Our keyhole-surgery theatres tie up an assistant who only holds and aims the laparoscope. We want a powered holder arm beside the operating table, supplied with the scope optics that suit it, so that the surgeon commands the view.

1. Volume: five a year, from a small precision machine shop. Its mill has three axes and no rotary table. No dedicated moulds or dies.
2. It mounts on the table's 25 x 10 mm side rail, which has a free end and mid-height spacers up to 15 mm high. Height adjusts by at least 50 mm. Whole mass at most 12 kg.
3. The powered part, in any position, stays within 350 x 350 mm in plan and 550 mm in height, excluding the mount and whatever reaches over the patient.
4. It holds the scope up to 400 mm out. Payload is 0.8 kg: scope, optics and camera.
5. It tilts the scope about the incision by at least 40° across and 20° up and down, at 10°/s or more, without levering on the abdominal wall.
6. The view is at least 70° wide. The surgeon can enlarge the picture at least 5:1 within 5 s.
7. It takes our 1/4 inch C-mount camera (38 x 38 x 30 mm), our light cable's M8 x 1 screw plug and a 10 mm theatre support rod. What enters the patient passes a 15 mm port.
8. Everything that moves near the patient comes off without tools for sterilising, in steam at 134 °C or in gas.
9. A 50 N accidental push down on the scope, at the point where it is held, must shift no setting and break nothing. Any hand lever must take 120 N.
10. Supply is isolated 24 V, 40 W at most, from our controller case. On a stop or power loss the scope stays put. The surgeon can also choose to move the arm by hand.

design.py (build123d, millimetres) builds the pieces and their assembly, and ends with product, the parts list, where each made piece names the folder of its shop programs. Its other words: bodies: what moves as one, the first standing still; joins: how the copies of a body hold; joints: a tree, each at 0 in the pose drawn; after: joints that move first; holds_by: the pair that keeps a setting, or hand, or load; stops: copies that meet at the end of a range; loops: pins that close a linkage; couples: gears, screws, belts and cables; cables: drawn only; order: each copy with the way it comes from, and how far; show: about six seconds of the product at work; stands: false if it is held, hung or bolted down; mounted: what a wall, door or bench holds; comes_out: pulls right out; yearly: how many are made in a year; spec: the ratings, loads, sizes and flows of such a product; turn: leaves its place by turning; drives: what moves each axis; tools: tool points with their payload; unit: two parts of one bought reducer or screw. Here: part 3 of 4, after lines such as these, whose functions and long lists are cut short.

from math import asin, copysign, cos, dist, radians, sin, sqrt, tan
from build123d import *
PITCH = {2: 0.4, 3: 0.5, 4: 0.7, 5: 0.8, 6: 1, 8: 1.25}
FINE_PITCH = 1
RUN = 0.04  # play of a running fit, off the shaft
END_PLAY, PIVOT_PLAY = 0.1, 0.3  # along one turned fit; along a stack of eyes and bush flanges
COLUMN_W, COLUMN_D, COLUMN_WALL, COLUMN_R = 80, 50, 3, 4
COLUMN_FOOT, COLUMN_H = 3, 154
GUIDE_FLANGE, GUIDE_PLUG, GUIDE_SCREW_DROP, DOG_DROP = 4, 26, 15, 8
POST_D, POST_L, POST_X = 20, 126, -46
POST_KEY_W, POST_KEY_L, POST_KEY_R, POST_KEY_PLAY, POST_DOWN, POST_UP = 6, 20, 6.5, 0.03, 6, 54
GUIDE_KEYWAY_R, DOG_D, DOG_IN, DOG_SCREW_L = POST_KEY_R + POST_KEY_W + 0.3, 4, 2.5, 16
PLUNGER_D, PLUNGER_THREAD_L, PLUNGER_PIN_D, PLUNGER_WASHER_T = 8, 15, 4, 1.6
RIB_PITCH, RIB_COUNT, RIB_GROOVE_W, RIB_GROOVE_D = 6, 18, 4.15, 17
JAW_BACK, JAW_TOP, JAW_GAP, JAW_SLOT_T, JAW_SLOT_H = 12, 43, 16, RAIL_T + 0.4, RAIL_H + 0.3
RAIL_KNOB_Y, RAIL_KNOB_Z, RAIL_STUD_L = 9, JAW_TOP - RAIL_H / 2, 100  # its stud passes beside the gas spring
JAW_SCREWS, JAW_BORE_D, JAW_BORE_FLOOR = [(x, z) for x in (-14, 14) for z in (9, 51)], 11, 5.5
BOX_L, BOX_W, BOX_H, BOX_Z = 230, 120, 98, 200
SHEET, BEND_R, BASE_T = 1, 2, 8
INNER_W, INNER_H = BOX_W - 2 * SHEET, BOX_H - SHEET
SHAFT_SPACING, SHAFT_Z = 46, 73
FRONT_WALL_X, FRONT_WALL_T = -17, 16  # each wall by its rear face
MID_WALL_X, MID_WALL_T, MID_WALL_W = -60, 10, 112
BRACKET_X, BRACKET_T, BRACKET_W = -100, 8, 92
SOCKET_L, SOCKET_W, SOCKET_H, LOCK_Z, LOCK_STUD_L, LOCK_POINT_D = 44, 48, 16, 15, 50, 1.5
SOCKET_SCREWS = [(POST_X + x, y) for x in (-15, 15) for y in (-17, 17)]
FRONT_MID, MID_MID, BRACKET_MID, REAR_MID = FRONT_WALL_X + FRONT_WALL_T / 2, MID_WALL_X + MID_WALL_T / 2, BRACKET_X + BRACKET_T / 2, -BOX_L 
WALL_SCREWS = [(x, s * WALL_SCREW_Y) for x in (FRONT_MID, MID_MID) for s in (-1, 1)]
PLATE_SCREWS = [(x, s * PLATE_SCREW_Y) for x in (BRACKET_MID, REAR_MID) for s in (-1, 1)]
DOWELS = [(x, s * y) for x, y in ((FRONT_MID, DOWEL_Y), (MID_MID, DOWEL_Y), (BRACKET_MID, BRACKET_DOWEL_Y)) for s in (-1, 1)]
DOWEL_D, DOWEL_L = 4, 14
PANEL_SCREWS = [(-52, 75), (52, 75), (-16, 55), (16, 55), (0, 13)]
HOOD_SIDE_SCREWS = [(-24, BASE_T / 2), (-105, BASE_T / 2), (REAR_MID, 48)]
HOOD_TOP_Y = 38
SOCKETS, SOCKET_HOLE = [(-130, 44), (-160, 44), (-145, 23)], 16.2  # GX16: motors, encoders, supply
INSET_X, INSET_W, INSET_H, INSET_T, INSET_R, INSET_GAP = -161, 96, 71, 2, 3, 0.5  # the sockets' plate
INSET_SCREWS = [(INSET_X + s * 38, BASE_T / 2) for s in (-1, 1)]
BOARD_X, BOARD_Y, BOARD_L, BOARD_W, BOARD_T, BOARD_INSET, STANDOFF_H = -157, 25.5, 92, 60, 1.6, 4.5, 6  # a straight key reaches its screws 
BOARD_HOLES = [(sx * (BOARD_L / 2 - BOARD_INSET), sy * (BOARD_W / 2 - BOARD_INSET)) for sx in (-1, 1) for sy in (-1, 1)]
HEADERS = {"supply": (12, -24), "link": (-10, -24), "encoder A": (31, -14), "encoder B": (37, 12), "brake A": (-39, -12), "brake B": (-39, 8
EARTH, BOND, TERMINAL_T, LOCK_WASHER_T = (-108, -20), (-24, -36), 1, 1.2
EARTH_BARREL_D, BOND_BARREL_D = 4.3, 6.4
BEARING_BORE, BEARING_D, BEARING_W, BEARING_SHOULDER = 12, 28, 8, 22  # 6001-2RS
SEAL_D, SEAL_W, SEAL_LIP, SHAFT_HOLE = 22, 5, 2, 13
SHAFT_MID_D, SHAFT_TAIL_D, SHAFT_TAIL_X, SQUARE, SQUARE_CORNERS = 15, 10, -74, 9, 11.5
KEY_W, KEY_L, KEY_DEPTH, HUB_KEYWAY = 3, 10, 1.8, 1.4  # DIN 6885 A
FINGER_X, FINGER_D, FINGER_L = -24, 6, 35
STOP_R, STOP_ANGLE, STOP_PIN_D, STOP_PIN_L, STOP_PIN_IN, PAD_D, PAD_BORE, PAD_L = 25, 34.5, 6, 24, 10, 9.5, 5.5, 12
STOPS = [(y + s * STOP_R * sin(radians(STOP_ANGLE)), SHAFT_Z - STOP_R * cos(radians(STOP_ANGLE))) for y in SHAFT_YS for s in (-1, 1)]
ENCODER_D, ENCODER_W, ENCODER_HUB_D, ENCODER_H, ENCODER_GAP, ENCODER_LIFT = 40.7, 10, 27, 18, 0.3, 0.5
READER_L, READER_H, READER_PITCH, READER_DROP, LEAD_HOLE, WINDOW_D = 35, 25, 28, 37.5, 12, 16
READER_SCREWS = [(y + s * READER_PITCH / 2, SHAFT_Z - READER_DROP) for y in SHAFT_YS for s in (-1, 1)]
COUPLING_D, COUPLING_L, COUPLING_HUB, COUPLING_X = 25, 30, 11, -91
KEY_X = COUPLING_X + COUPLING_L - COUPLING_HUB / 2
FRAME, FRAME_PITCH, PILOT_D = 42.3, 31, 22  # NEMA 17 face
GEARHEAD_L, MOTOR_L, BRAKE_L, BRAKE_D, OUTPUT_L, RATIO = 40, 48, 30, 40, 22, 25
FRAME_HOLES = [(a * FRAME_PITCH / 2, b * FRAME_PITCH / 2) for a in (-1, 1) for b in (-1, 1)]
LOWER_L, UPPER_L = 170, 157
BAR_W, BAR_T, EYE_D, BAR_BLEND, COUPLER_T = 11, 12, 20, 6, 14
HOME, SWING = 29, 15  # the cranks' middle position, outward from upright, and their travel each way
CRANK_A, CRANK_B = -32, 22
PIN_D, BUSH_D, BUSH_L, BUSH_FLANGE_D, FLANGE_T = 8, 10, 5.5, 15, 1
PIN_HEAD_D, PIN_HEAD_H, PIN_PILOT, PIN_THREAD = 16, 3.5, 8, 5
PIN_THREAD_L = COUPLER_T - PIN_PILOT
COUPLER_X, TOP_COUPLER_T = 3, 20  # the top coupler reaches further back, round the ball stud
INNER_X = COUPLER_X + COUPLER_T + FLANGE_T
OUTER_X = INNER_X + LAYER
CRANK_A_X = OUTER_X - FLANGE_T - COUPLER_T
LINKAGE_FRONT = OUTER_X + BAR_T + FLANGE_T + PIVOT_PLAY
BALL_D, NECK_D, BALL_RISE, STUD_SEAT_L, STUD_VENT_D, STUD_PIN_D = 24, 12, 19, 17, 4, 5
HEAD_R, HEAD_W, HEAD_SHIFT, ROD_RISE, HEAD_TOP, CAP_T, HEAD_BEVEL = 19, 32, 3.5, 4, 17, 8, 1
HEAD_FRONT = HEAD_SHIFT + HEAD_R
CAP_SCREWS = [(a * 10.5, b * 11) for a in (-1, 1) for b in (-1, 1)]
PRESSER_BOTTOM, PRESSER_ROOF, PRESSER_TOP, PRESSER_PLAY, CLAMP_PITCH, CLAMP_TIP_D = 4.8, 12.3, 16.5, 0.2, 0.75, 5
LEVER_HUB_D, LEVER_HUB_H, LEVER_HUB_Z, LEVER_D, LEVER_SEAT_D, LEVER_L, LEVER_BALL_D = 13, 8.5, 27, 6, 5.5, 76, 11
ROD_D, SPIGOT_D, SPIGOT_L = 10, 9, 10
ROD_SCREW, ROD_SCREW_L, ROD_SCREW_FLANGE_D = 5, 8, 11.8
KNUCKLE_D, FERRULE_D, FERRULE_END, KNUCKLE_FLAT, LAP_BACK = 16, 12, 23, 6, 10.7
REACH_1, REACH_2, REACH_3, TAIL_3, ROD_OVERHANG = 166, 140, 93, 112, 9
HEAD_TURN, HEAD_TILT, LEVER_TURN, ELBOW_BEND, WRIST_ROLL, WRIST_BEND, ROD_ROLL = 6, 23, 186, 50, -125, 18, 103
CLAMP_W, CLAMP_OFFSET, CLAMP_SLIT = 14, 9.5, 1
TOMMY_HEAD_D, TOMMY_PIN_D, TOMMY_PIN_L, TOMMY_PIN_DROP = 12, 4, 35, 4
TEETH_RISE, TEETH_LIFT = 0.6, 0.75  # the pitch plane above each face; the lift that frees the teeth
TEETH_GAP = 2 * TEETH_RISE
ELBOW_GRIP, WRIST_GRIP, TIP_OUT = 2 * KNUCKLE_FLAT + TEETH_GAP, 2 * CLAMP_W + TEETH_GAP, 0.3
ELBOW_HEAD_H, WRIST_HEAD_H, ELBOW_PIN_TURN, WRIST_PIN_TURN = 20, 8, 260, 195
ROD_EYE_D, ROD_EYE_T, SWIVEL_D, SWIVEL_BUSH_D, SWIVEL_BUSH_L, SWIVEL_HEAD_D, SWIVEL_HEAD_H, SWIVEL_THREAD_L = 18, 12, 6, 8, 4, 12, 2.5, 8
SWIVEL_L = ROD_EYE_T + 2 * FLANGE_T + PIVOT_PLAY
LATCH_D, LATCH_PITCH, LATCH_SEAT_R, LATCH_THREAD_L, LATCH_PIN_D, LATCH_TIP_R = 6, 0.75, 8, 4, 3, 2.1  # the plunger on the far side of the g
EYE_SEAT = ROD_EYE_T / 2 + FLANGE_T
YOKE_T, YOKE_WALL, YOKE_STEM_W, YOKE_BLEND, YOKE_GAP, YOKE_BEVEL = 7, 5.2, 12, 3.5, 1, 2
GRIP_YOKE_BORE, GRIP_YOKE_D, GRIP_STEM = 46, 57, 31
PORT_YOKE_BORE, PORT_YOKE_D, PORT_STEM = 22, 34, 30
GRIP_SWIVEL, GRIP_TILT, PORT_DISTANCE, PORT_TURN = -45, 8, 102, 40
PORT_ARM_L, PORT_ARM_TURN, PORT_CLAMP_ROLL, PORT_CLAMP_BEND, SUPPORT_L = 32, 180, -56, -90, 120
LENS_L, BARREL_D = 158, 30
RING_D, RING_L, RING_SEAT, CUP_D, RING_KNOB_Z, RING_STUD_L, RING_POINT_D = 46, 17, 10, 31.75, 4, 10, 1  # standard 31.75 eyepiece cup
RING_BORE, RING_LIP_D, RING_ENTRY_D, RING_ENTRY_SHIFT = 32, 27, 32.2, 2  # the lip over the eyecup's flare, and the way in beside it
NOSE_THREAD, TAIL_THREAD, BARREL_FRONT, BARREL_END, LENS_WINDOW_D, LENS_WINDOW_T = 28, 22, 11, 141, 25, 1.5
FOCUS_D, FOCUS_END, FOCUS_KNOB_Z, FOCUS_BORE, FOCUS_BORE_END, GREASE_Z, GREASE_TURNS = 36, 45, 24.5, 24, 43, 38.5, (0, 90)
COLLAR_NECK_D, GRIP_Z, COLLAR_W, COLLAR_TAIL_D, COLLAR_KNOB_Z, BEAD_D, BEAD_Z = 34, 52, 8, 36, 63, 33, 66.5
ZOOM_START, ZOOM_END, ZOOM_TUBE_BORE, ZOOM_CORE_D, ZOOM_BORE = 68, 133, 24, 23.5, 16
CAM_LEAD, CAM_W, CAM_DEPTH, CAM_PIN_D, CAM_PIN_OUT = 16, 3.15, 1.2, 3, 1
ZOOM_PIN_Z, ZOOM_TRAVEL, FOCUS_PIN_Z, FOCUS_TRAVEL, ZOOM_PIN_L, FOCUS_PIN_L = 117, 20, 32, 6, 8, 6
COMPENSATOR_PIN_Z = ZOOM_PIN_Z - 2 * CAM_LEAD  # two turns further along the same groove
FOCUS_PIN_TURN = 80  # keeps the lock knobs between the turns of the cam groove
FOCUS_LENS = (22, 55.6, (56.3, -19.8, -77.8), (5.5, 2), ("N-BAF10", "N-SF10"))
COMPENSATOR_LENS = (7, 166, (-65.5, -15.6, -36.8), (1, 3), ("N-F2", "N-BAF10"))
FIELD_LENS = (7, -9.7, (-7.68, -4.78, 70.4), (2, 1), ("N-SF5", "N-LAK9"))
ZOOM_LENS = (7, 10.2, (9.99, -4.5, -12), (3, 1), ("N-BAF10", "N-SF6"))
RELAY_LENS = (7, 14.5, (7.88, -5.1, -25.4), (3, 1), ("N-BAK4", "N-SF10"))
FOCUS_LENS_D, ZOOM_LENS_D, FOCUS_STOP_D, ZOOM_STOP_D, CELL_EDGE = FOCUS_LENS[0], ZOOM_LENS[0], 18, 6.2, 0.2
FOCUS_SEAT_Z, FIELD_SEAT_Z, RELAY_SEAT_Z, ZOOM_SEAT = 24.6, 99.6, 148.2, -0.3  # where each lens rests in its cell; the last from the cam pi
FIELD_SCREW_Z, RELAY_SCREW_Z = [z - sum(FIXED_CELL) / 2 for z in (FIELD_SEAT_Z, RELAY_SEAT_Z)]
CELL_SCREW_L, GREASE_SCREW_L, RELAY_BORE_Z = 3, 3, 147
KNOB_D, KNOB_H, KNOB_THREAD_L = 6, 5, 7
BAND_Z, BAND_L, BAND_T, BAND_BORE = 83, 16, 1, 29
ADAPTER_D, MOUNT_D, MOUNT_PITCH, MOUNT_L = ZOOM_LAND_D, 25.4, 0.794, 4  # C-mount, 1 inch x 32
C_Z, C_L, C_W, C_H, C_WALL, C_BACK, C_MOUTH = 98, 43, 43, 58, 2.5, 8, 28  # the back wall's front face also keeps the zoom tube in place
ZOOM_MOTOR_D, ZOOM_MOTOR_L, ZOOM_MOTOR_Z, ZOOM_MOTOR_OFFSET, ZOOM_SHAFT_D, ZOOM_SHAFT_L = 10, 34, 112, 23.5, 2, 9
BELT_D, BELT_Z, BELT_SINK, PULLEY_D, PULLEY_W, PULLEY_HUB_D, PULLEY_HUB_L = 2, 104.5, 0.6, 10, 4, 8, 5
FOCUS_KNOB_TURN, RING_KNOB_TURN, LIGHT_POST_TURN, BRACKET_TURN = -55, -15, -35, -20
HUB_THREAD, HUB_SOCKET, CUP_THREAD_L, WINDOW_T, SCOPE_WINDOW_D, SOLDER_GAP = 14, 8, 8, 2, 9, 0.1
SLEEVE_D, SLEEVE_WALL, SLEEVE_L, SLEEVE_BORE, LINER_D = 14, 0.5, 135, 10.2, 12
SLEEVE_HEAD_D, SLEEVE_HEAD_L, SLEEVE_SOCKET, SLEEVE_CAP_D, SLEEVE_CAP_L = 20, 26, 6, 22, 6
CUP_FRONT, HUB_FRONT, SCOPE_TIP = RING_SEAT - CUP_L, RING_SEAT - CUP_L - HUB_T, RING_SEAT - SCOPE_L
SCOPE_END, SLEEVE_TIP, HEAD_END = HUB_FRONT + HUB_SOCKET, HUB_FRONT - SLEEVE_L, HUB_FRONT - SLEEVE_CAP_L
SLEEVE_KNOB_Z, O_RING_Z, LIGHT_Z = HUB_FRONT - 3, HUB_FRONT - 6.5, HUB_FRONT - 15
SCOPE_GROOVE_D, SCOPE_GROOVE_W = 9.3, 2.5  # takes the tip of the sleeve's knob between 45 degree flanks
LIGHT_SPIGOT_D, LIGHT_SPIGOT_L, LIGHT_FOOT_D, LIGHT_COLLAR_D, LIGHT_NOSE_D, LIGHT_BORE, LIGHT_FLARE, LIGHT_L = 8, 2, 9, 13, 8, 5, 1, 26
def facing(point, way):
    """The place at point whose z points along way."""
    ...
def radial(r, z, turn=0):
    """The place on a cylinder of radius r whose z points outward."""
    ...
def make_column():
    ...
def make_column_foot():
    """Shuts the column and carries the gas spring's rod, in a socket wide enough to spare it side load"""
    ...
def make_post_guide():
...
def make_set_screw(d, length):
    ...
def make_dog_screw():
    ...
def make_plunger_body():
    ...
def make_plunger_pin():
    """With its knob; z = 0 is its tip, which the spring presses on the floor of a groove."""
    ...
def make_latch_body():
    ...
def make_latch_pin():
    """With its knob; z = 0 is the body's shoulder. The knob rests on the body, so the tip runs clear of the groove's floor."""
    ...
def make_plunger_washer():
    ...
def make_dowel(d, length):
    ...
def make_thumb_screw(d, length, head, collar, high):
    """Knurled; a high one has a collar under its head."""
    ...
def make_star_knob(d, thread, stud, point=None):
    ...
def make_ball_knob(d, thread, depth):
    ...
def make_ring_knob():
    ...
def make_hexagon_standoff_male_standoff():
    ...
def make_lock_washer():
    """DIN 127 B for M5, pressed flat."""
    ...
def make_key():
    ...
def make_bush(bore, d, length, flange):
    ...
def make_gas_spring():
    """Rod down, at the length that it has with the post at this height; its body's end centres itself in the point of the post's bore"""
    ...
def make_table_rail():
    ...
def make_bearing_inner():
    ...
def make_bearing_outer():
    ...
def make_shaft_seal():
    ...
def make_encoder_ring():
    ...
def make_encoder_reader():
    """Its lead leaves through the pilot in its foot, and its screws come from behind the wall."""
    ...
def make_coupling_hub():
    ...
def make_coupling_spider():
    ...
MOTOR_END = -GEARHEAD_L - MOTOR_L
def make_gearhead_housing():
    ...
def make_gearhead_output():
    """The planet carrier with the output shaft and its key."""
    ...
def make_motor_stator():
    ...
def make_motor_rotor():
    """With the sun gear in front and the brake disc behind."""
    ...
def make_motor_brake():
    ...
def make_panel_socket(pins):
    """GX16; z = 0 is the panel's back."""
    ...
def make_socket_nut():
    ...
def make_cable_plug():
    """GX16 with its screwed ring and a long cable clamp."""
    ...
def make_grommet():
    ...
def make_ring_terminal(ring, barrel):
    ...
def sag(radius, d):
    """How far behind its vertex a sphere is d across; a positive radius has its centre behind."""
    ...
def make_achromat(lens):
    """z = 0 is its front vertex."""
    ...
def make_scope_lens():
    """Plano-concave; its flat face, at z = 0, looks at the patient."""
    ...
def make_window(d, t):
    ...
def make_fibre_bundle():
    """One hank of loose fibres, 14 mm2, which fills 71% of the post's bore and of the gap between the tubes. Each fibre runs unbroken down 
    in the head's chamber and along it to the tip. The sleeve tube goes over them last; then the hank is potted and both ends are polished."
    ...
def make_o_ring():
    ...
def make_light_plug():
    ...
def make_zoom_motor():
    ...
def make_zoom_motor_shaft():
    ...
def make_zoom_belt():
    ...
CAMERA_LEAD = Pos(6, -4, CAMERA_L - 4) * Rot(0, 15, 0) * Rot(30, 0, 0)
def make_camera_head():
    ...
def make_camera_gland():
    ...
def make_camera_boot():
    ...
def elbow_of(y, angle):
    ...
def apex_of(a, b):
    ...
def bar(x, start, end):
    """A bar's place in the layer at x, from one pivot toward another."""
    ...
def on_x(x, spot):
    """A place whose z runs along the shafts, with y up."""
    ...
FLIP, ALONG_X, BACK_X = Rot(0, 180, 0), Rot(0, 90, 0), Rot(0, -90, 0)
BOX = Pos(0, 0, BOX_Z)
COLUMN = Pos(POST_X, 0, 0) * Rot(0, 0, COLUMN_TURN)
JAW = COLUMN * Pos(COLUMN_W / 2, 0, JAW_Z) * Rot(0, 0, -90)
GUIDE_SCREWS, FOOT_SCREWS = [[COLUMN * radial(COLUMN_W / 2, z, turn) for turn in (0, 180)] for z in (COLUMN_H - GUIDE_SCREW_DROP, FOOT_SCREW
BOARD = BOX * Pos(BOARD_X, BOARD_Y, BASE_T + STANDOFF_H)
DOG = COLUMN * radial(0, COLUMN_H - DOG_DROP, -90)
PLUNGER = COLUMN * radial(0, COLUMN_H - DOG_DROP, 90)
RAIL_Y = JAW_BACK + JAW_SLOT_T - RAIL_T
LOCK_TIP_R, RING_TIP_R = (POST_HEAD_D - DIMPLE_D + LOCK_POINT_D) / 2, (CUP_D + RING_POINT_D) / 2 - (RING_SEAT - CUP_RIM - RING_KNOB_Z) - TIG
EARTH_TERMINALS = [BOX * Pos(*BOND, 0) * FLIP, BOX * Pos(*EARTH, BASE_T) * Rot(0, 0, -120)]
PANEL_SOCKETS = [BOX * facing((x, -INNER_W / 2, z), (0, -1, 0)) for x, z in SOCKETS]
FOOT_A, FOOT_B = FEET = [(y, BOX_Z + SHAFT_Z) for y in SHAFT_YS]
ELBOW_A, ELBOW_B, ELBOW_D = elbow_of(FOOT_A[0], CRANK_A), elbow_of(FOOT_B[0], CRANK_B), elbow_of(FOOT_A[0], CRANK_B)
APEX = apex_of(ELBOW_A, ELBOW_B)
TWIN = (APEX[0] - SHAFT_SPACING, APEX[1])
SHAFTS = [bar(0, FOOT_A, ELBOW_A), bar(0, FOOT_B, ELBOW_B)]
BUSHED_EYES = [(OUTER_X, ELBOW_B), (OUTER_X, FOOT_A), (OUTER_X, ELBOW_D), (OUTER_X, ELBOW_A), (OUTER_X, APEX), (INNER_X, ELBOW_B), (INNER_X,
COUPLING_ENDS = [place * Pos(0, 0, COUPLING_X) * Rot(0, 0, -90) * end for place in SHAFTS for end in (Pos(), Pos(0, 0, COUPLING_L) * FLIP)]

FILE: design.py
COUPLING_SCREWS = [place * facing((8, 4, COUPLING_HUB / 2), (0, 1, 0)) for place in COUPLING_ENDS]

TOP_COUPLER_X = COUPLER_X + COUPLER_T - TOP_COUPLER_T
BALL = Pos(TOP_COUPLER_X + TOP_COUPLER_T / 2, APEX[0] - SHAFT_SPACING / 2, APEX[1] + EYE_D / 2 + BALL_RISE)
HEAD = BALL * Rot(0, 0, HEAD_TURN) * Rot(0, HEAD_TILT, 0)
LEVER = HEAD * radial(LEVER_HUB_D / 2, LEVER_HUB_Z + LEVER_HUB_H / 2, LEVER_TURN)
KNEE = HEAD * Pos(REACH_1, 0, ROD_RISE)
FOREARM = KNEE * Pos(0, 0, -TEETH_GAP) * Rot(0, 0, ELBOW_BEND)
WRIST = FOREARM * Pos(REACH_2, 0, 0) * Rot(WRIST_ROLL, 0, 0) * Pos(0, -CLAMP_OFFSET, 0)
HAND = WRIST * Pos(0, 0, -CLAMP_W - TEETH_GAP) * Rot(0, 0, WRIST_BEND)
GRIP = HAND * Pos(REACH_3, CLAMP_OFFSET, 0) * Rot(ROD_ROLL, 0, 0)
LATCH = GRIP * radial(0, 0, 90)
YOKE = GRIP * Pos(0, 0, -EYE_SEAT - GRIP_STEM) * Rot(0, 0, GRIP_SWIVEL - 90) * Rot(90, 0, 0)
OPTIC = YOKE * Rot(-GRIP_TILT, 0, 0) * Pos(0, 0, -GRIP_Z)
PORT = OPTIC * Pos(0, 0, GRIP_Z - PORT_DISTANCE) * Rot(0, 0, PORT_TURN)
PORT_EYE = PORT * Pos(0, PORT_STEM + EYE_SEAT, 0) * Rot(-90, 0, 0) * Rot(0, 0, PORT_ARM_TURN)
PORT_CLAMP = PORT_EYE * Pos(-PORT_ARM_L, 0, 0) * Rot(PORT_CLAMP_ROLL, 0, 0) * Pos(0, -CLAMP_OFFSET, 0)
SUPPORT = PORT_CLAMP * Pos(0, 0, -CLAMP_W - TEETH_GAP) * Rot(0, 0, PORT_CLAMP_BEND)
TOMMIES = [FOREARM * Pos(0, 0, -KNUCKLE_FLAT) * FLIP * Rot(0, 0, ELBOW_PIN_TURN), HAND * FLIP * Pos(0, 0, CLAMP_W / 2) * Rot(0, 0, WRIST_PIN_TURN), PORT_CLAMP * Pos(0, 0, CLAMP_W / 2)]
TRUNNIONS = [place * radial(bore / 2 + YOKE_WALL, 0, turn) for place, bore in ((YOKE, GRIP_YOKE_BORE), (PORT, PORT_YOKE_BORE)) for turn in (0, 180)]
BARREL = OPTIC * Rot(0, 0, FOCUS_KNOB_TURN + FOCUS_PIN_TURN)
SLEEVE = OPTIC * Rot(0, 0, LIGHT_POST_TURN)
LIGHT = SLEEVE * radial(SLEEVE_HEAD_D / 2, LIGHT_Z)
KNOBS = [*[OPTIC * radial((BARREL_D - RUN) / 2 + KNOB_THREAD_L, z, turn + half) for z, turn in ((FOCUS_KNOB_Z, FOCUS_KNOB_TURN), (COLLAR_KNOB_Z, 0)) for half in (0, 180)],
         SLEEVE * radial(SCOPE_GROOVE_D / 2 + KNOB_THREAD_L, SLEEVE_KNOB_Z, 180)]
RING_STUD = OPTIC * radial(RING_TIP_R + RING_STUD_L, RING_KNOB_Z, RING_KNOB_TURN)
DRIVE = OPTIC * Rot(0, 0, BRACKET_TURN)
CAMERA_SEAT = OPTIC * Pos(0, 0, LENS_L - MOUNT_L)
ZOOM_MOTOR = DRIVE * Pos(-ZOOM_MOTOR_OFFSET, 0, 0)
BRACKET_SCREWS = [DRIVE * radial((ADAPTER_D - RUN) / 2 + 6, C_Z + C_L - C_BACK / 2, -90), ZOOM_MOTOR * radial(ZOOM_MOTOR_D / 2 + 6, C_Z + C_L - C_BACK / 2, 180)]
PULLEY_SCREW = ZOOM_MOTOR * radial(ZOOM_SHAFT_D / 2 + 3, BELT_Z + (PULLEY_W + PULLEY_HUB_L) / 2, 90)
ZOOM_CELLS = [BARREL * Pos(0, 0, COMPENSATOR_PIN_Z), BARREL * Pos(0, 0, ZOOM_PIN_Z) * Rot(180, 0, 0)]
FIXED_CELLS = [OPTIC * Pos(0, 0, z) * FLIP for z in (FIELD_SEAT_Z, RELAY_SEAT_Z)]


def seated(lens, z, face, d):
    """The place of an achromat whose front (0) or back (-1) rests at z on a ring of diameter d."""
    _, _, radii, thicknesses, _ = lens
    return OPTIC * Pos(0, 0, z - sag(radii[face], d) + face * sum(thicknesses))


CELL_SCREWS = [place * radial((ZOOM_BORE - RUN) / 2 + CELL_SCREW_L, z, turn) for place, z, turn in ((BARREL, FIELD_SCREW_Z, 180), (OPTIC, RELAY_SCREW_Z, 0))]
GREASE_SCREWS = [BARREL * place * Pos(0, 0, 0.2) for place in GREASE_HOLES]
ROD_SCREWS = [FOREARM * Pos(REACH_2 + ROD_OVERHANG, 0, 0) * ALONG_X, GRIP * Pos(-REACH_3 - TAIL_3, 0, 0) * BACK_X]

if __name__ == "__main__":
    bush, swivel_bush = make_bush(PIN_D, BUSH_D, BUSH_L, BUSH_FLANGE_D), make_bush(SWIVEL_D, SWIVEL_BUSH_D, SWIVEL_BUSH_L, SWIVEL_HEAD_D)
    cover_screw, upper_bar, knob = make_button_screw(4, 8), make_upper_bar(), make_lock_knob()
    bearing_places = [on_x(x, foot) for foot in FEET for x in (FRONT_WALL_X, MID_WALL_X + MID_WALL_T - BEARING_W)]
    drive_places = [on_x(BRACKET_X, foot) for foot in FEET]
    ring_places = [on_x(MID_WALL_X + MID_WALL_T + ENCODER_LIFT, foot) for foot in FEET]
    under = lambda spots: [BOX * Pos(*spot, 0) * FLIP for spot in spots]
    copies = lambda piece, places: [place * piece for place in places]
    assembly = Compound(children=[
        BOX * make_base_plate(),  # Base plate-1
        COLUMN * make_column(),  # Column-1
        COLUMN * make_column_foot(),  # Column foot-1
        *copies(make_button_screw(5, 12), FOOT_SCREWS),  # Foot screw
        COLUMN * make_gas_spring(),  # Gas spring-1
        COLUMN * Pos(0, 0, COLUMN_H) * make_post_guide(),  # Post guide-1
        *copies(make_button_screw(5, 12), GUIDE_SCREWS),  # Guide screw
        EARTH_TERMINALS[0] * make_ring_terminal(10, BOND_BARREL_D),  # Bond terminal-1
        EARTH_TERMINALS[1] * make_ring_terminal(8, EARTH_BARREL_D),  # Earth terminal-1
        DOG * Pos(0, 0, POST_KEY_R + POST_KEY_W - DOG_IN + DOG_SCREW_L) * make_dog_screw(),  # Dog screw-1
        COLUMN * Pos(0, -POST_KEY_R - POST_KEY_W / 2, COLUMN_H - DOG_DROP) * make_post_key(),  # Post key-1
        PLUNGER * Pos(0, 0, COLUMN_D / 2) * make_plunger_washer(),  # Plunger washer-1
        PLUNGER * Pos(0, 0, COLUMN_D / 2 + PLUNGER_WASHER_T) * make_plunger_body(),  # Plunger body-1
        PLUNGER * Pos(0, 0, RIB_GROOVE_D / 2) * make_plunger_pin(),  # Plunger pin-1
        COLUMN * BOX * make_post(),  # Post-1
        JAW * make_rail_clamp(),  # Rail clamp-1
        JAW * make_nut_plate(),  # Nut plate-1
        *copies(make_cap_screw(6, 20), [JAW * facing((x, JAW_BORE_FLOOR, z), (0, 1, 0)) for x, z in JAW_SCREWS]),  # Column bolt
        JAW * facing((-RAIL_KNOB_Y, RAIL_Y - RAIL_STUD_L, RAIL_KNOB_Z), (0, -1, 0)) * make_star_knob(40, 8, RAIL_STUD_L),  # Rail knob-1
        JAW * Pos(0, RAIL_Y, JAW_TOP) * make_table_rail(),  # Table rail-1
        BOX * make_post_socket(),  # Post socket-1
        *copies(make_button_screw(6, 20), under(SOCKET_SCREWS)),  # Socket screw
        BOX * facing((POST_X, -LOCK_TIP_R - LOCK_STUD_L, LOCK_Z), (0, -1, 0)) * make_star_knob(32, 6, LOCK_STUD_L, LOCK_POINT_D),  # Post knob-1
        BOX * make_front_wall(),  # Front wall-1
        BOX * make_bearing_wall(),  # Bearing wall-1
        BOX * make_motor_bracket(),  # Motor bracket-1
        *copies(make_grommet(), [BOX * place for place in across(BRACKET_X, LEAD_SPOTS)]),  # Grommet
        BOX * make_rear_wall(),  # Rear wall-1
        *copies(make_button_screw(5, 20), under(WALL_SCREWS)),  # Wall screw
        *copies(make_button_screw(4, 16), under(PLATE_SCREWS)),  # Plate screw
        *copies(make_dowel(DOWEL_D, DOWEL_L), [BOX * Pos(x, y, 0.5) for x, y in DOWELS]),  # Wall dowel
        BOX * make_hood(),  # Hood-1
        BOX * make_front_panel(),  # Front panel-1
        *copies(cover_screw, [BOX * place for place in across(0, PANEL_SCREWS)]),  # Cover screw
        *copies(cover_screw, [BOX * facing((x, s * BOX_W / 2, z), (0, s, 0)) for s in (-1, 1) for x, z in HOOD_SIDE_SCREWS]),  # Cover screw
        *copies(cover_screw, [BOX * Pos(REAR_MID, s * HOOD_TOP_Y, BOX_H) for s in (-1, 1)]),  # Cover screw
        BOX * make_socket_plate(),  # Socket plate-1
        *copies(cover_screw, [BOX * facing((x, -INNER_W / 2 - INSET_T, z), (0, -1, 0)) for x, z in INSET_SCREWS]),  # Cover screw
        PANEL_SOCKETS[0] * make_panel_socket(8),  # Motor socket-1
        PANEL_SOCKETS[1] * make_panel_socket(7),  # Signal socket-1
        PANEL_SOCKETS[2] * make_panel_socket(5),  # Supply socket-1
        *copies(make_socket_nut(), [place * Pos(0, 0, INSET_T) for place in PANEL_SOCKETS]),  # Socket nut
        *copies(make_cable_plug(), PANEL_SOCKETS),  # Cable plug
        BOARD * make_interface_board(),  # Interface board-1
        *copies(make_hexagon_standoff_male_standoff(), [BOARD * Pos(x, y, -STANDOFF_H) for x, y in BOARD_HOLES]),  # Standoff
        *copies(make_button_screw(3, 5), [BOARD * Pos(x, y, BOARD_T) for x, y in BOARD_HOLES]),  # Board screw
        *copies(make_lock_washer(), [place * Pos(0, 0, TERMINAL_T) for place in EARTH_TERMINALS]),  # Lock washer
        *copies(make_button_screw(5, 10), [place * Pos(0, 0, TERMINAL_T + LOCK_WASHER_T) for place in EARTH_TERMINALS]),  # Earth screw
        SHAFTS[0] * make_shaft_a(),  # Shaft A-1
        SHAFTS[1] * make_shaft_b(),  # Shaft B-1
        *copies(make_bearing_inner(), bearing_places),  # Bearing inner ring
        *copies(make_bearing_outer(), bearing_places),  # Bearing outer ring
        *copies(make_shaft_seal(), [on_x(-SHEET - SEAL_LIP, foot) * FLIP for foot in FEET]),  # Shaft seal
        *copies(make_dowel(FINGER_D, FINGER_L), [place * radial(SHAFT_MID_D / 2 - FINGER_L, FINGER_X, turn) for place, turn in zip(SHAFTS, (-HOME, HOME))]),  # Stop finger
        *copies(make_dowel(STOP_PIN_D, STOP_PIN_L), [BOX * place for place in across(FRONT_WALL_X + STOP_PIN_IN, STOPS, -1)]),  # Stop pin
        *copies(make_stop_pad(), [BOX * place for place in across(FRONT_WALL_X, STOPS, -1)]),  # Stop pad
        *copies(make_encoder_ring(), ring_places),  # Encoder ring
        *copies(make_set_screw(4, 6), [place * radial(SHAFT_MID_D / 2 + 6, ENCODER_H - 4, 90) for place in ring_places]),  # Encoder set screw
        *copies(make_encoder_reader(), [on_x(MID_WALL_X + MID_WALL_T, foot) for foot in FEET]),  # Encoder reader
        *copies(make_cap_screw(3, 16), [BOX * place for place in across(MID_WALL_X, READER_SCREWS, -1)]),  # Reader screw
        *copies(make_cap_screw(3, 14), [place * Pos(x, y, BRACKET_T) for place in drive_places for x, y in FRAME_HOLES]),  # Drive screw
        *copies(make_coupling_hub(), COUPLING_ENDS),  # Coupling hub
        *copies(make_coupling_spider(), COUPLING_ENDS[::2]),  # Coupling spider
        *copies(make_cap_screw(3, 10), COUPLING_SCREWS),  # Coupling screw
        *copies(make_gearhead_housing(), drive_places),  # Gearhead housing
        *copies(make_gearhead_output(), [place * Pos(0, 0, BRACKET_X) for place in SHAFTS]),  # Gearhead output
        *copies(make_motor_stator(), drive_places),  # Motor stator
        *copies(make_motor_rotor(), drive_places),  # Motor rotor
        *copies(make_motor_brake(), drive_places),  # Motor brake
        *copies(make_key(), [place * radial(SHAFT_TAIL_D / 2 - KEY_DEPTH, KEY_X, 180) for place in SHAFTS]),  # Key
        on_x(LINKAGE_FRONT, FOOT_A) * make_thumb_screw(4, 10, 16, 16, 4),  # Flat thumb screw-1
        on_x(OUTER_X + BAR_T, FOOT_B) * make_thumb_screw(4, 10, 20, 14, 12),  # High thumb screw-1
        bar(CRANK_A_X, FOOT_A, ELBOW_A) * make_crank_a(),  # Crank A-1
        bar(OUTER_X, FOOT_B, ELBOW_B) * make_crank_b(),  # Crank B-1
        bar(OUTER_X, FOOT_A, ELBOW_D) * make_idler_bar(),  # Idler bar-1
        *copies(upper_bar, [bar(OUTER_X, ELBOW_A, APEX), bar(INNER_X, ELBOW_B, APEX), bar(INNER_X, ELBOW_D, TWIN)]),  # Upper bar
        on_x(COUPLER_X, ELBOW_D) * make_elbow_coupler(),  # Elbow coupler-1
        on_x(TOP_COUPLER_X, TWIN) * make_top_coupler(),  # Top coupler-1
        *copies(bush, [place for x, eye in BUSHED_EYES for place in (on_x(x + BAR_T, eye), on_x(x, eye) * FLIP)]),  # Pivot bush
        *copies(make_long_pivot_pin(), [on_x(COUPLER_X + COUPLER_T - PIN_PILOT, eye) for eye in (ELBOW_B, ELBOW_D, APEX)]),  # Long pivot pin
        *copies(make_short_pivot_pin(), [on_x(COUPLER_X + COUPLER_T - PIN_PILOT, TWIN), on_x(OUTER_X - FLANGE_T - PIN_PILOT, ELBOW_A)]),  # Short pivot pin
        BALL * make_ball_stud(),  # Ball stud-1
        BALL * radial(-TOP_COUPLER_T / 2, STUD_PIN_Z) * make_dowel(STUD_PIN_D, TOP_COUPLER_T),  # Stud pin-1
        HEAD * make_head_block(),  # Head block-1
        HEAD * make_pressure_pad(),  # Pressure pad-1
        HEAD * Pos(0, 0, HEAD_TOP) * make_head_cap(),  # Head cap-1
        *copies(make_countersunk_screw(), [HEAD * Pos(x, y, HEAD_TOP + CAP_T) for x, y in CAP_SCREWS]),  # Cap screw
        HEAD * Rot(0, 0, LEVER_TURN) * make_clamp_screw(),  # Clamp screw-1
        LEVER * make_clamp_lever(),  # Clamp lever-1
        LEVER * Pos(0, 0, LEVER_L) * make_ball_knob(LEVER_BALL_D, 4, 7),  # Lever ball-1
        HEAD * Pos(HEAD_FRONT, 0, ROD_RISE) * ALONG_X * make_first_rod(),  # First rod-1
        KNEE * ALONG_X * make_tapped_knuckle(),  # Tapped knuckle-1
        FOREARM * BACK_X * make_plain_knuckle(),  # Plain knuckle-1
        FOREARM * Pos(FERRULE_END, 0, 0) * ALONG_X * make_second_rod(),  # Second rod-1
        TOMMIES[0] * make_elbow_screw(),  # Elbow screw-1
        *copies(make_wrist_screw(), TOMMIES[1:]),  # Wrist screw
        *copies(make_dowel(TOMMY_PIN_D, TOMMY_PIN_L), [place * radial(-TOMMY_HEAD_D / 2, h - TOMMY_PIN_DROP) for place, h in zip(TOMMIES, (ELBOW_HEAD_H, WRIST_HEAD_H, WRIST_HEAD_H))]),  # Tommy pin
        *copies(make_plain_clamp(), [HAND * FLIP, PORT_CLAMP]),  # Plain clamp
        *copies(make_tapped_clamp(), [WRIST * FLIP, SUPPORT]),  # Tapped clamp
        GRIP * Pos(-FERRULE_END, 0, 0) * BACK_X * make_third_rod(),  # Third rod-1
        *copies(make_rod_screw(), ROD_SCREWS),  # Rod screw
        GRIP * ALONG_X * make_grip_eye(),  # Grip eye-1
        LATCH * Pos(0, 0, LATCH_SEAT_R) * make_latch_body(),  # Latch body-1
        LATCH * Pos(0, 0, LATCH_SEAT_R) * make_latch_pin(),  # Latch pin-1
        PORT_EYE * ALONG_X * make_rod_eye(),  # Rod eye-1
        *copies(swivel_bush, [place * side * Pos(0, 0, ROD_EYE_T / 2) for place in (GRIP, PORT_EYE) for side in (Pos(), FLIP)]),  # Swivel bush
        PORT_EYE * Pos(0, 0, EYE_SEAT + PIVOT_PLAY) * make_thumb_screw(3, SWIVEL_THREAD_L, SWIVEL_HEAD_D, SWIVEL_HEAD_D, SWIVEL_HEAD_H),  # Swivel screw-1
        YOKE * make_grip_yoke(),  # Grip yoke-1
        OPTIC * make_grip_collar(),  # Grip collar-1
        PORT * make_port_yoke(),  # Port yoke-1
        PORT * make_port_collar(),  # Port collar-1
        *copies(make_trunnion_screw(), TRUNNIONS),  # Trunnion screw
        PORT_EYE * Pos(-FERRULE_END, 0, 0) * BACK_X * make_port_arm(),  # Port arm-1
        SUPPORT * Pos(-10, CLAMP_OFFSET, 0) * ALONG_X * make_dowel(ROD_D, SUPPORT_L),  # Support rod-1
        BARREL * make_lens_barrel(),  # Lens barrel-1
        BARREL * make_zoom_tube(),  # Zoom tube-1
        BARREL * make_focus_tube(),  # Focus tube-1
        *copies(make_zoom_cell(), ZOOM_CELLS),  # Zoom cell
        *copies(make_fixed_cell(), FIXED_CELLS),  # Fixed cell
        *copies(make_set_screw(3, CELL_SCREW_L), CELL_SCREWS),  # Cell screw
        *copies(make_set_screw(2, GREASE_SCREW_L), GREASE_SCREWS),  # Grease screw
        BARREL * Pos(0, 0, FOCUS_PIN_Z) * make_focus_cell(),  # Focus cell-1
        *copies(make_dowel(CAM_PIN_D, ZOOM_PIN_L), [BARREL * radial(ZOOM_TUBE_BORE / 2 + CAM_PIN_OUT - ZOOM_PIN_L, z) for z in (COMPENSATOR_PIN_Z, ZOOM_PIN_Z)]),  # Zoom pin
        BARREL * radial(BARREL_D / 2 + CAM_PIN_OUT - FOCUS_PIN_L, FOCUS_PIN_Z) * make_dowel(CAM_PIN_D, FOCUS_PIN_L),  # Focus pin-1
        seated(COMPENSATOR_LENS, COMPENSATOR_PIN_Z + ZOOM_SEAT, -1, ZOOM_STOP_D) * make_achromat(COMPENSATOR_LENS),  # Compensator lens-1
        seated(FIELD_LENS, FIELD_SEAT_Z, 0, ZOOM_LENS_D) * make_achromat(FIELD_LENS),  # Field lens-1
        seated(ZOOM_LENS, ZOOM_PIN_Z - ZOOM_SEAT, 0, ZOOM_STOP_D) * make_achromat(ZOOM_LENS),  # Zoom lens-1
        seated(RELAY_LENS, RELAY_SEAT_Z, 0, ZOOM_STOP_D) * make_achromat(RELAY_LENS),  # Relay lens-1
        seated(FOCUS_LENS, FOCUS_SEAT_Z, -1, FOCUS_STOP_D + 2 * CELL_EDGE) * make_achromat(FOCUS_LENS),  # Focus lens-1
        OPTIC * Pos(0, 0, BARREL_FRONT) * make_window(LENS_WINDOW_D, LENS_WINDOW_T),  # Lens window-1
        OPTIC * Rot(0, 0, RING_KNOB_TURN) * make_coupling_ring(),  # Coupling ring-1
        RING_STUD * make_ring_knob(),  # Ring knob-1
        *copies(knob, KNOBS),  # Lock knob
        OPTIC * Pos(0, 0, BAND_Z) * make_drip_band(),  # Drip band-1
        OPTIC * make_camera_adapter(),  # Camera adapter-1
        DRIVE * Pos(0, 0, C_Z) * make_zoom_bracket(),  # Zoom bracket-1
        BRACKET_SCREWS[0] * make_set_screw(4, 6),  # Bracket set screw-1
        BRACKET_SCREWS[1] * make_set_screw(4, 6),  # Motor set screw-1
        ZOOM_MOTOR * Pos(0, 0, ZOOM_MOTOR_Z) * make_zoom_motor(),  # Zoom motor-1
        ZOOM_MOTOR * Pos(0, 0, ZOOM_MOTOR_Z) * make_zoom_motor_shaft(),  # Zoom motor shaft-1
        ZOOM_MOTOR * Pos(0, 0, BELT_Z) * Rot(0, 0, 90) * make_zoom_pulley(),  # Zoom pulley-1
        PULLEY_SCREW * make_set_screw(2, 3),  # Pulley set screw-1
        DRIVE * Pos(0, 0, BELT_Z) * make_zoom_belt(),  # Zoom belt-1
        CAMERA_SEAT * make_camera_head(),  # Camera head-1
        CAMERA_SEAT * make_camera_gland(),  # Camera gland-1
        CAMERA_SEAT * CAMERA_LEAD * make_camera_boot(),  # Camera boot-1
        OPTIC * make_scope_tube(),  # Scope tube-1
        OPTIC * make_scope_hub(),  # Scope hub-1
        OPTIC * make_eyecup(),  # Eyecup-1
        OPTIC * Pos(0, 0, SCOPE_TIP) * make_scope_lens(),  # Scope lens-1
        OPTIC * Pos(0, 0, SCOPE_END) * make_window(SCOPE_WINDOW_D, WINDOW_T),  # Scope window-1
        OPTIC * make_sleeve_tube(),  # Sleeve tube-1
        SLEEVE * make_sleeve_head(),  # Sleeve head-1
        SLEEVE * make_sleeve_cap(),  # Sleeve cap-1
        OPTIC * make_liner_tube(),  # Liner tube-1

        SLEEVE * make_fibre_bundle(),  # Fibre bundle-1
        OPTIC * Pos(0, 0, O_RING_Z) * make_o_ring(),  # Gas seal-1
        LIGHT * make_light_post(),  # Light post-1
        LIGHT * make_light_plug(),  # Light plug-1
    ])


# ---------------------------------------------------------------- the product

def at(place, x=0, y=0, z=0):
    return list((place * Pos(x, y, z)).position)


def way(place, x=0, y=0, z=1):
    return list((place * Pos(x, y, z)).position - place.position)


def some(name, first, last=None):
    return [f"{name}-{k}" for k in range(first, (last or first) + 1)]


def one(*names):
    return [f"{name}-1" for name in names]


def made(name, material, finish, *threads, **more):
    return {name: {"folder": name.lower().replace(" ", "_"), "material": material, "finish": finish, **({"threads": list(threads)} if threads else {}), **more}}


def bought(name, sold_as, material=None, finish="stainless steel", grams=None, *threads, **more):
    return {name: {"bought": sold_as, "finish": finish, **({"material": material, "grams": grams} if material else {}), **({"threads": list(threads)} if threads else {}), **more}}


def thread(male, d, start, end, pitch=None):
    """Between two points, or two heights on the piece's axis."""
    point = lambda p: list(p) if isinstance(p, tuple) else [0, 0, p]
    return {"male": male, "d": d, "pitch": pitch or PITCH[d], "from": point(start), "to": point(end)}


def hinge(name, on, moves, point, axis, reach=None, **more):
    return {"name": name, "type": "hinge", "on": on, "moves": moves, "at": point, "axis": axis, **({"range": reach} if reach else {}), **more}


def tommy_joint(name, on, place, grip):
    return {"name": name, "type": "screw", "on": on, "moves": name, "at": at(place), "axis": way(place), "pitch": PITCH[6], "range": [0, 360 * (grip + 1) / PITCH[6]], "comes_out": True}


def toothed(name, on, moves, place, screw, pair, turn):
    """A joint that lifts off its face teeth, once its screw is slack, and then turns."""
    return {"name": name, "type": "turn-slide", "on": on, "moves": moves, "at": at(place), "axis": way(place, z=-1), "range": {"slide": [0, TEETH_LIFT], "turn": turn},
            "after": {screw: SLACK, f"{name}.slide": TEETH_LIFT}, "holds_by": pair}


def put(names, source=None, travel=30, **more):
    return {"put": [names] if isinstance(names, str) else names, **({"from": source, "travel": travel} if source else {}), **more}


def group(name, *steps):
    return {"group": name, "steps": list(steps)}


def bushes(*eyes):
    """Both bushes of each of these eyes, counted as in BUSHED_EYES."""
    return [name for k in eyes for name in some("Pivot bush", 2 * k + 1, 2 * k + 2)]


def bushed(name, copy, *eyes):
    return group(name, put(copy), put(bushes(*eyes)[::2], FRONT, 10), put(bushes(*eyes)[1::2], BACK, 10))


def tommy(k, screw):
    return group(f"tommy screw {k}", put(screw), put(f"Tommy pin-{k}", way(TOMMIES[k - 1], 1, 0, 0), 20))


def cell(lens, copy, side, source, travel):
    """A lens is cemented into its cell from side, and the cell goes in from source."""
    return group(lens.lower(), put(copy), put(f"{lens}-1", side, 10)), put(f"@{lens.lower()}", source, travel)


def aim(a, b):
    """The cranks turn by a and b with the boom clamped, and both gimbals follow the scope, which stays in the port."""
    y, z = apex_of(elbow_of(FOOT_A[0], CRANK_A + a), elbow_of(FOOT_B[0], CRANK_B + b))
    before = YOKE.position - PORT.position
    after = before + Vector(0, y - APEX[0], z - APEX[1])
    grip_stem, port_stem = Vector(way(GRIP)), Vector(way(PORT_EYE))
    lean = lambda stem: after.get_angle(stem) - before.get_angle(stem)
    roll = lambda axis: grip_stem.cross(axis).get_signed_angle(port_stem.cross(axis), axis)
    return {"crank A": a, "crank B": b, "grip swivel": grip_stem.cross(before).get_signed_angle(grip_stem.cross(after), grip_stem), "grip tilt": lean(grip_stem),
            "port.slide": after.length - before.length, "port.turn": roll(before) - roll(after), "port swivel": -lean(port_stem)}


def header(name):
    """Where a lead leaves the plug on that header."""
    return ["frame", at(BOARD, *HEADERS[name], 12), DOWN]


def inside(x, y, z, heading):
    return ["frame", [x, y, BOX_Z + z], heading]


def pins(k, x):
    """Where a lead is soldered to the back of that panel socket."""
    return inside(SOCKETS[k][0] + x, 12 - INNER_W / 2, SOCKETS[k][1], FAR)


def to_floor(x, y, d, heading):
    """A lead hangs plumb, then runs off along the floor."""
    return [["frame", [x, y, 45], DOWN], ["frame", [x + 45 * heading[0], y + 45 * heading[1], d / 2], heading]]


def lead(d, colour, *through):
    return {"d": d, "finish": f"{colour} plastic", "through": list(through)}


MOTOR_SOCKET_X, MOTOR_SOCKET_Z = BRACKET_X + MOTOR_END + 6, SHAFT_Z - FRAME / 2 - 5
BRAKE_LEAD_X, LEAD_Z = BRACKET_X + MOTOR_END - BRAKE_L / 2, SHAFT_Z - READER_DROP
UP, DOWN, FRONT, BACK, FAR, NEAR = [0, 0, 1], [0, 0, -1], [1, 0, 0], [-1, 0, 0], [0, 1, 0], [0, -1, 0]
REARWARD, FORWARD = way(OPTIC), way(OPTIC, z=-1)
ALU, STEEL, FREE, SURGICAL, BRASS = "aluminium 6061-T6", "stainless steel 304", "stainless steel 303", "stainless steel 316", "brass C360"
TOUGH = "stainless steel 420"  # instrument steel 1.4021, bought as tempered bar QT800 with a yield of 600 MPa
WHITE = "nickel silver"  # hard drawn, with a yield of 440 MPa; it slides on the steel rods without galling
BRIGHT, MATT = "stainless steel", "aluminium"
STEPPER = "geared stepper motor NEMA 17 with planetary gearbox 25:1 for 18 N m at most, 11.5 N m holding at the output, 1.7 A, keyed shaft, and power-off brake 0.6 N m, 24 V 9 W"
ENCODER = "magnetic encoder ring and reader 41, bore 15, absolute 18 bit, SSI, 5 V 0.1 A"
COUPLING = "backlash-free jaw coupling 25 x 30 with clamp hubs, bores 10 with keyways, 9 N m, 18 N m at most"
GEARMOTOR = "DC gear motor 10 mm, 6 V 0.15 A, planetary gearbox 256:1, 47 rpm, sealed"
CAMERA = "1/4 inch 3-CCD camera head with C-mount, 12 V 3 W"
INDEX_PLUNGER = "stainless index plunger M8 x 1 with pull knob, sprung pin 4, travel 4, no rest position"
LATCH_PLUNGER = "stainless mini index plunger M6 x 0.75 with pull knob, sprung pin 3, travel 3, no rest position"
ZOOM_TURN, FOCUS_TURN = 180 * ZOOM_TRAVEL / CAM_LEAD, 180 * FOCUS_TRAVEL / CAM_LEAD
FIELD = [(0, 0), (-2, -4.5), (-8.5, -4.5), (-11.5, 1), (-8.5, 8.5), (-2, 14.5), (6, 17), (11, 12.5), (9.5, 5.5), (4.5, -1), (0, 0)]  # cranks A and B
WRIST_SLIDE, REACH_SLIDE = [[FERRULE_END + CLAMP_W / 2 - reach, tail - CLAMP_W / 2] for reach, tail in ((REACH_2, ROD_OVERHANG), (REACH_3, TAIL_3))]
pivot = lambda spot: [OUTER_X - FLANGE_T, *spot]
crank_parts = lambda k: [*some("Bearing inner ring", 2 * k - 1, 2 * k), *some("Coupling hub", 2 * k - 1, 2 * k), *some("Coupling screw", 2 * k - 1, 2 * k),
                         *[f"{name}-{k}" for name in ("Stop finger", "Encoder ring", "Encoder set screw", "Coupling spider", "Gearhead output", "Key")]]
stepper = lambda k: [f"{name}-{k}" for name in ("Gearhead housing", "Gearhead output", "Motor stator", "Motor rotor", "Motor brake")]
bearing = lambda k: [f"Bearing inner ring-{k}", f"Bearing outer ring-{k}"]
pin_thread = thread(True, PIN_THREAD, -PIN_THREAD_L, -1.2)
seat_thread = lambda x, through=COUPLER_T: thread(False, PIN_THREAD, (x, 0, through - PIN_PILOT), (x, 0, 0))
knob_hole = lambda z, r0, r1, turn=0: thread(False, 3, tuple(at(radial(r0, z, turn))), tuple(at(radial(r1, z, turn))))
yoke_threads = lambda bore: [thread(False, 4, (s * (bore / 2 + YOKE_WALL), 0, 0), (s * bore / 2, 0, 0)) for s in (-1, 1)]
achromat = lambda name, lens, grams: bought(name, "cemented achromat {} mm, f {} mm, radii {}, thicknesses {}, {}, coated".format(*lens[:2], *[" / ".join(map(str, row)) for row in lens[2:]]), "glass", "clear glass", grams)
SLACK = 360 * TEETH_LIFT / PITCH[6]  # the turn of a tommy screw that frees its teeth
standing = lambda *joints: {f"{joint}.{move}": 0 for joint in joints for move in ("slide", "turn")}
MESHED = standing("boom elbow", "wrist bend")  # the face teeth are engaged
EASED = {**MESHED, "wrist roll.slide": 0, "reach.slide": 0}  # the rods may roll in their clamps
LOCKED = {**MESHED, **standing("wrist roll", "reach")}  # both tommy screws are tight
CLAMPED = {**LOCKED, "head.tilt": 0, "head.lean": 0, "head.turn": 0}  # and so is the head's lever

product = {
    "name": "Five-bar laparoscope manipulator with optical zoom",
    "yearly": 5,
    "pieces": {
        **made("Column", ALU, "#7d8062 paint"), **made("Post guide", ALU, MATT), **made("Post", FREE, BRIGHT), **made("Post key", FREE, BRIGHT),
        **made("Rail clamp", ALU, MATT), **made("Nut plate", ALU, MATT), **made("Column foot", ALU, MATT),
        **made("Base plate", ALU, MATT), **made("Post socket", ALU, MATT), **made("Front wall", ALU, MATT), **made("Bearing wall", ALU, MATT),
        **made("Motor bracket", ALU, MATT), **made("Rear wall", ALU, MATT),
        **made("Hood", STEEL, "polished stainless steel"), **made("Front panel", STEEL, "polished stainless steel"), **made("Socket plate", STEEL, "polished stainless steel"),
        **made("Shaft A", TOUGH, BRIGHT), **made("Shaft B", TOUGH, BRIGHT),
        **made("Stop pad", "silicone", "red silicone"), **made("Interface board", "FR4", "green"),
        **made("Crank A", STEEL, BRIGHT, seat_thread(LOWER_L)), **made("Crank B", STEEL, BRIGHT), **made("Idler bar", STEEL, BRIGHT), **made("Upper bar", STEEL, BRIGHT),
        **made("Elbow coupler", STEEL, BRIGHT, seat_thread(0), seat_thread(SHAFT_SPACING)),
        **made("Top coupler", STEEL, BRIGHT, *[seat_thread(x, TOP_COUPLER_T) for x in (0, SHAFT_SPACING)]),
        **made("Long pivot pin", TOUGH, BRIGHT, pin_thread), **made("Short pivot pin", TOUGH, BRIGHT, pin_thread),
        **made("Ball stud", TOUGH, "chrome"), **made("Head block", TOUGH, BRIGHT), **made("Pressure pad", TOUGH, BRIGHT),
        **made("Head cap", FREE, BRIGHT, thread(False, 8, CAP_T, 0, CLAMP_PITCH)), **made("Clamp screw", TOUGH, BRIGHT, thread(True, 8, PRESSER_TOP, LEVER_HUB_Z - 1.5 * CLAMP_PITCH, CLAMP_PITCH)),
        **made("Clamp lever", TOUGH, BRIGHT, thread(True, 4, LEVER_L + 5.5, LEVER_L)),
        **made("First rod", TOUGH, BRIGHT), **made("Second rod", TOUGH, BRIGHT), **made("Third rod", TOUGH, BRIGHT), **made("Port arm", TOUGH, BRIGHT),
        **made("Tapped knuckle", TOUGH, BRIGHT, thread(False, 6, (0, 0, 0), (-KNUCKLE_FLAT, 0, 0))), **made("Plain knuckle", TOUGH, BRIGHT), **made("Rod eye", TOUGH, BRIGHT),
        **made("Elbow screw", TOUGH, BRIGHT, thread(True, 6, -ELBOW_GRIP - TIP_OUT, -4)), **made("Wrist screw", TOUGH, BRIGHT, thread(True, 6, -WRIST_GRIP - TIP_OUT, -19)),
        **made("Plain clamp", WHITE, WHITE), **made("Tapped clamp", WHITE, WHITE, thread(False, 6, -CLAMP_SLIT / 2, -CLAMP_W / 2)),
        **made("Grip eye", TOUGH, BRIGHT, thread(False, LATCH_D, (0, LATCH_SEAT_R, 0), (0, LATCH_SEAT_R - LATCH_THREAD_L - 1, 0), LATCH_PITCH)), **made("Grip yoke", TOUGH, BRIGHT, *yoke_threads(GRIP_YOKE_BORE)),
        **made("Port yoke", FREE, BRIGHT, *yoke_threads(PORT_YOKE_BORE), thread(False, 3, (0, PORT_STEM + SWIVEL_L, 0), (0, PORT_STEM + SWIVEL_L - SWIVEL_THREAD_L - 1, 0))),
        **made("Trunnion screw", FREE, BRIGHT, thread(True, 4, END_PLAY - YOKE_WALL - YOKE_GAP, -1.1)),
        **made("Grip collar", ALU, "anodised aluminium", *[knob_hole(COLLAR_KNOB_Z, COLLAR_TAIL_D / 2, BARREL_D / 2, turn) for turn in (0, 180)]), **made("Port collar", "acetal (POM)", "#c9b89a plastic"),
        **made("Lens barrel", ALU, "anodised aluminium", thread(True, NOSE_THREAD, BARREL_FRONT, RING_END - 1.5, FINE_PITCH), thread(True, TAIL_THREAD, BARREL_END, ADAPTER_FRONT + 1.5, FINE_PITCH)),
        **made("Zoom tube", BRASS, "nickel"), **made("Focus tube", BRASS, "nickel", *[knob_hole(FOCUS_KNOB_Z, FOCUS_D / 2, BARREL_D / 2, turn - FOCUS_PIN_TURN) for turn in (0, 180)]),
        **made("Zoom cell", ALU, "black anodised"), **made("Focus cell", ALU, "black anodised"), **made("Fixed cell", ALU, "black anodised"),
        **made("Coupling ring", ALU, "black anodised", thread(False, NOSE_THREAD, RING_END, RING_SEAT, FINE_PITCH), thread(False, 5, *[(r, 0, RING_KNOB_Z) for r in (RING_D / 2, RING_ENTRY_D / 2 + RING_ENTRY_SHIFT)])),
        **made("Camera adapter", ALU, MATT, thread(False, TAIL_THREAD, ADAPTER_FRONT, BARREL_END + 2, FINE_PITCH), thread(True, MOUNT_D, LENS_L, LENS_L - MOUNT_L + 1.5, MOUNT_PITCH)),
        **made("Lock knob", FREE, BRIGHT, thread(True, 3, -KNOB_THREAD_L, -1)), **made("Zoom bracket", ALU, MATT), **made("Zoom pulley", BRASS, "brass"),
        **made("Drip band", "silicone", "#5f9fc4 silicone"), **made("Eyecup", "PPSU", "black plastic", thread(False, HUB_THREAD, CUP_FRONT, CUP_FRONT + CUP_THREAD_L, FINE_PITCH)),
        **made("Scope tube", SURGICAL, BRIGHT, inside="blackened steel"), **made("Scope hub", SURGICAL, BRIGHT, thread(True, HUB_THREAD, SCOPE_END + WINDOW_T, CUP_FRONT + 1.5, FINE_PITCH)),
        **made("Sleeve tube", SURGICAL, BRIGHT), **made("Liner tube", SURGICAL, BRIGHT), **made("Sleeve head", SURGICAL, BRIGHT),
        **made("Sleeve cap", SURGICAL, BRIGHT, knob_hole(SLEEVE_KNOB_Z, SLEEVE_CAP_D / 2, SLEEVE_BORE / 2, 180)),
        **made("Light post", SURGICAL, BRIGHT, thread(True, LIGHT_NOSE_D, LIGHT_L, 14.5, FINE_PITCH)),
        **bought("Guide screw", "ISO7380 M5x12"), **bought("Foot screw", "ISO7380 M5x12"), **bought("Column bolt", "ISO4762 M6x20"), **bought("Socket screw", "ISO7380 M6x20"), **bought("Wall screw", "ISO7380 M5x20"),
        **bought("Plate screw", "ISO7380 M4x16"), **bought("Cover screw", "ISO7380 M4x8"), **bought("Board screw", "ISO7380 M3x5"), **bought("Earth screw", "ISO7380 M5x10"),
        **bought("Drive screw", "ISO4762 M3x14"), **bought("Reader screw", "ISO4762 M3x16"), **bought("Coupling screw", "ISO4762 M3x10"), **bought("Cap screw", "ISO10642 M4x16"),
        **bought("Encoder set screw", "ISO4026 M4x6"), **bought("Bracket set screw", "ISO4026 M4x6"), **bought("Pulley set screw", "ISO4026 M2x3"),
        **bought("Cell screw", "ISO4026 M3x3"), **bought("Grease screw", "ISO4026 M2x3"), **bought("Plunger washer", "ISO7089 M8"),
        **bought("Wall dowel", "ISO2338 4x14"), **bought("Zoom pin", "ISO2338 3x8"), **bought("Focus pin", "ISO2338 3x6"), **bought("Stud pin", "ISO2338 5x20"),
        **bought("Stop pin", "hardened dowel pin ISO 8734 6 x 24, stainless", TOUGH, BRIGHT, 5.2), **bought("Stop finger", "hardened dowel pin ISO 8734 6 x 35, stainless", TOUGH, BRIGHT, 7.6),
        **bought("Tommy pin", "hardened dowel pin ISO 8734 4 x 35, stainless", TOUGH, BRIGHT, 3.4),
        **bought("Motor set screw", "set screw M4 x 6 with a soft plastic thrust pad", FREE, BRIGHT, 0.4, thread(True, 4, 0, -6)),
        **bought("Lock washer", "spring lock washer M5, DIN 127 B, 5.1 x 9.2 x 1.2", "zinc steel", "zinc steel", 0.36),
        **bought("Rod screw", "flanged button head screw ISO 7380-2 M5 x 8, stainless", STEEL, BRIGHT, 2.4, thread(True, ROD_SCREW, 0, -ROD_SCREW_L)),
        **bought("Swivel screw", "knurled thumb screw DIN 653 M3 x 8, head 12", FREE, BRIGHT, 2.5, thread(True, 3, 0, -SWIVEL_THREAD_L)),
        **bought("Plunger body", INDEX_PLUNGER, FREE, BRIGHT, 6, thread(True, PLUNGER_D, -1, -PLUNGER_THREAD_L, FINE_PITCH)), **bought("Plunger pin", INDEX_PLUNGER, FREE, "black plastic", 6),
        **bought("Latch body", LATCH_PLUNGER, FREE, BRIGHT, 1.6, thread(True, LATCH_D, 0, -LATCH_THREAD_L, LATCH_PITCH)), **bought("Latch pin", LATCH_PLUNGER, FREE, BRIGHT, 6),
        **bought("Bearing inner ring", "BEARING 6001"), **bought("Bearing outer ring", "BEARING 6001"),
        **bought("Dog screw", "set screw with dog point ISO 4028 M6 x 16", STEEL, BRIGHT, 2.7, thread(True, 6, 0, -13)),
        **bought("Rail knob", "star knob 40, M8x100 stud, DIN 6336", "pa6, glass-filled", "black plastic", 56, thread(True, 8, 0, -RAIL_STUD_L)),
        **bought("Post knob", "star knob 32, M6x50 stud with cone point", "pa6, glass-filled", "black plastic", 23, thread(True, 6, 0, 2.25 - LOCK_STUD_L)),
        **bought("Flat thumb screw", "knurled thumb screw M4 x 10, low, head 16", FREE, BRIGHT, 7, thread(True, 4, 0, -10)),
        **bought("High thumb screw", "knurled thumb screw M4 x 10, with collar, head 20", FREE, BRIGHT, 20, thread(True, 4, 0, -10)),
        **bought("Lever ball", "stainless ball knob 11, M4", FREE, "polished stainless steel", 5, thread(False, 4, 0, 7)),
        **bought("Ring knob", "ball knob 20 with a cone-pointed steel stud M5 x 10, black", "phenolic plastic", "polished black plastic", 7.5, thread(True, 5, 0, 2 - RING_STUD_L)),
        **bought("Gas spring", "stainless gas spring, body 8, rod 3, stroke 80, 192 extended, 75 N rising to 95 N, damped", STEEL, BRIGHT, 24),
        **bought("Standoff", "male-female hexagon standoff M3 x 6 + 6, 5.5 across flats, brass", "brass", "brass", 1.41, thread(True, 3, -0.75, -6), thread(False, 3, STANDOFF_H, 1.5)),
        **bought("Key", "parallel key DIN6885 A 3 x 3 x 10, stainless", STEEL, BRIGHT, 0.66),
        **bought("Pivot bush", "flanged plain bush 8 x 10 x 5.5, flange 15, steam-proof plastic", "PEEK", "#c9b89a plastic", 0.35),
        **bought("Swivel bush", "flanged plain bush 6 x 8 x 4, flange 12, steam-proof plastic", "PEEK", "#c9b89a plastic", 0.2),
        **bought("Grommet", "rubber cable bush for a 16 mm hole in an 8 mm wall, bore 11", "rubber EPDM", "black rubber", 2),
        **bought("Shaft seal", "rotary shaft seal 12 x 22 x 5, type A, nbr", "rubber", "black rubber", 3),
        **bought("Encoder ring", ENCODER, "mild steel S235", "blackened steel", 112, thread(False, 4, (0, ENCODER_HUB_D / 2, ENCODER_H - 4), (0, SHAFT_MID_D / 2, ENCODER_H - 4))),
        **bought("Encoder reader", ENCODER, "zinc", "zinc", 32, *[thread(False, 3, *[(s * READER_PITCH / 2, -READER_DROP, z) for z in (0, ENCODER_W)]) for s in (-1, 1)]),
        **bought("Coupling hub", COUPLING, ALU, MATT, 13, thread(False, 3, (8, -0.5, COUPLING_HUB / 2), (8, -9, COUPLING_HUB / 2))),
        **bought("Coupling spider", COUPLING, "TPU", "red plastic", 2),
        **bought("Gearhead housing", STEPPER, "steel C45", "blackened steel", 230, *[thread(False, 3, (x, y, 0), (x, y, -7.5)) for x, y in FRAME_HOLES]),
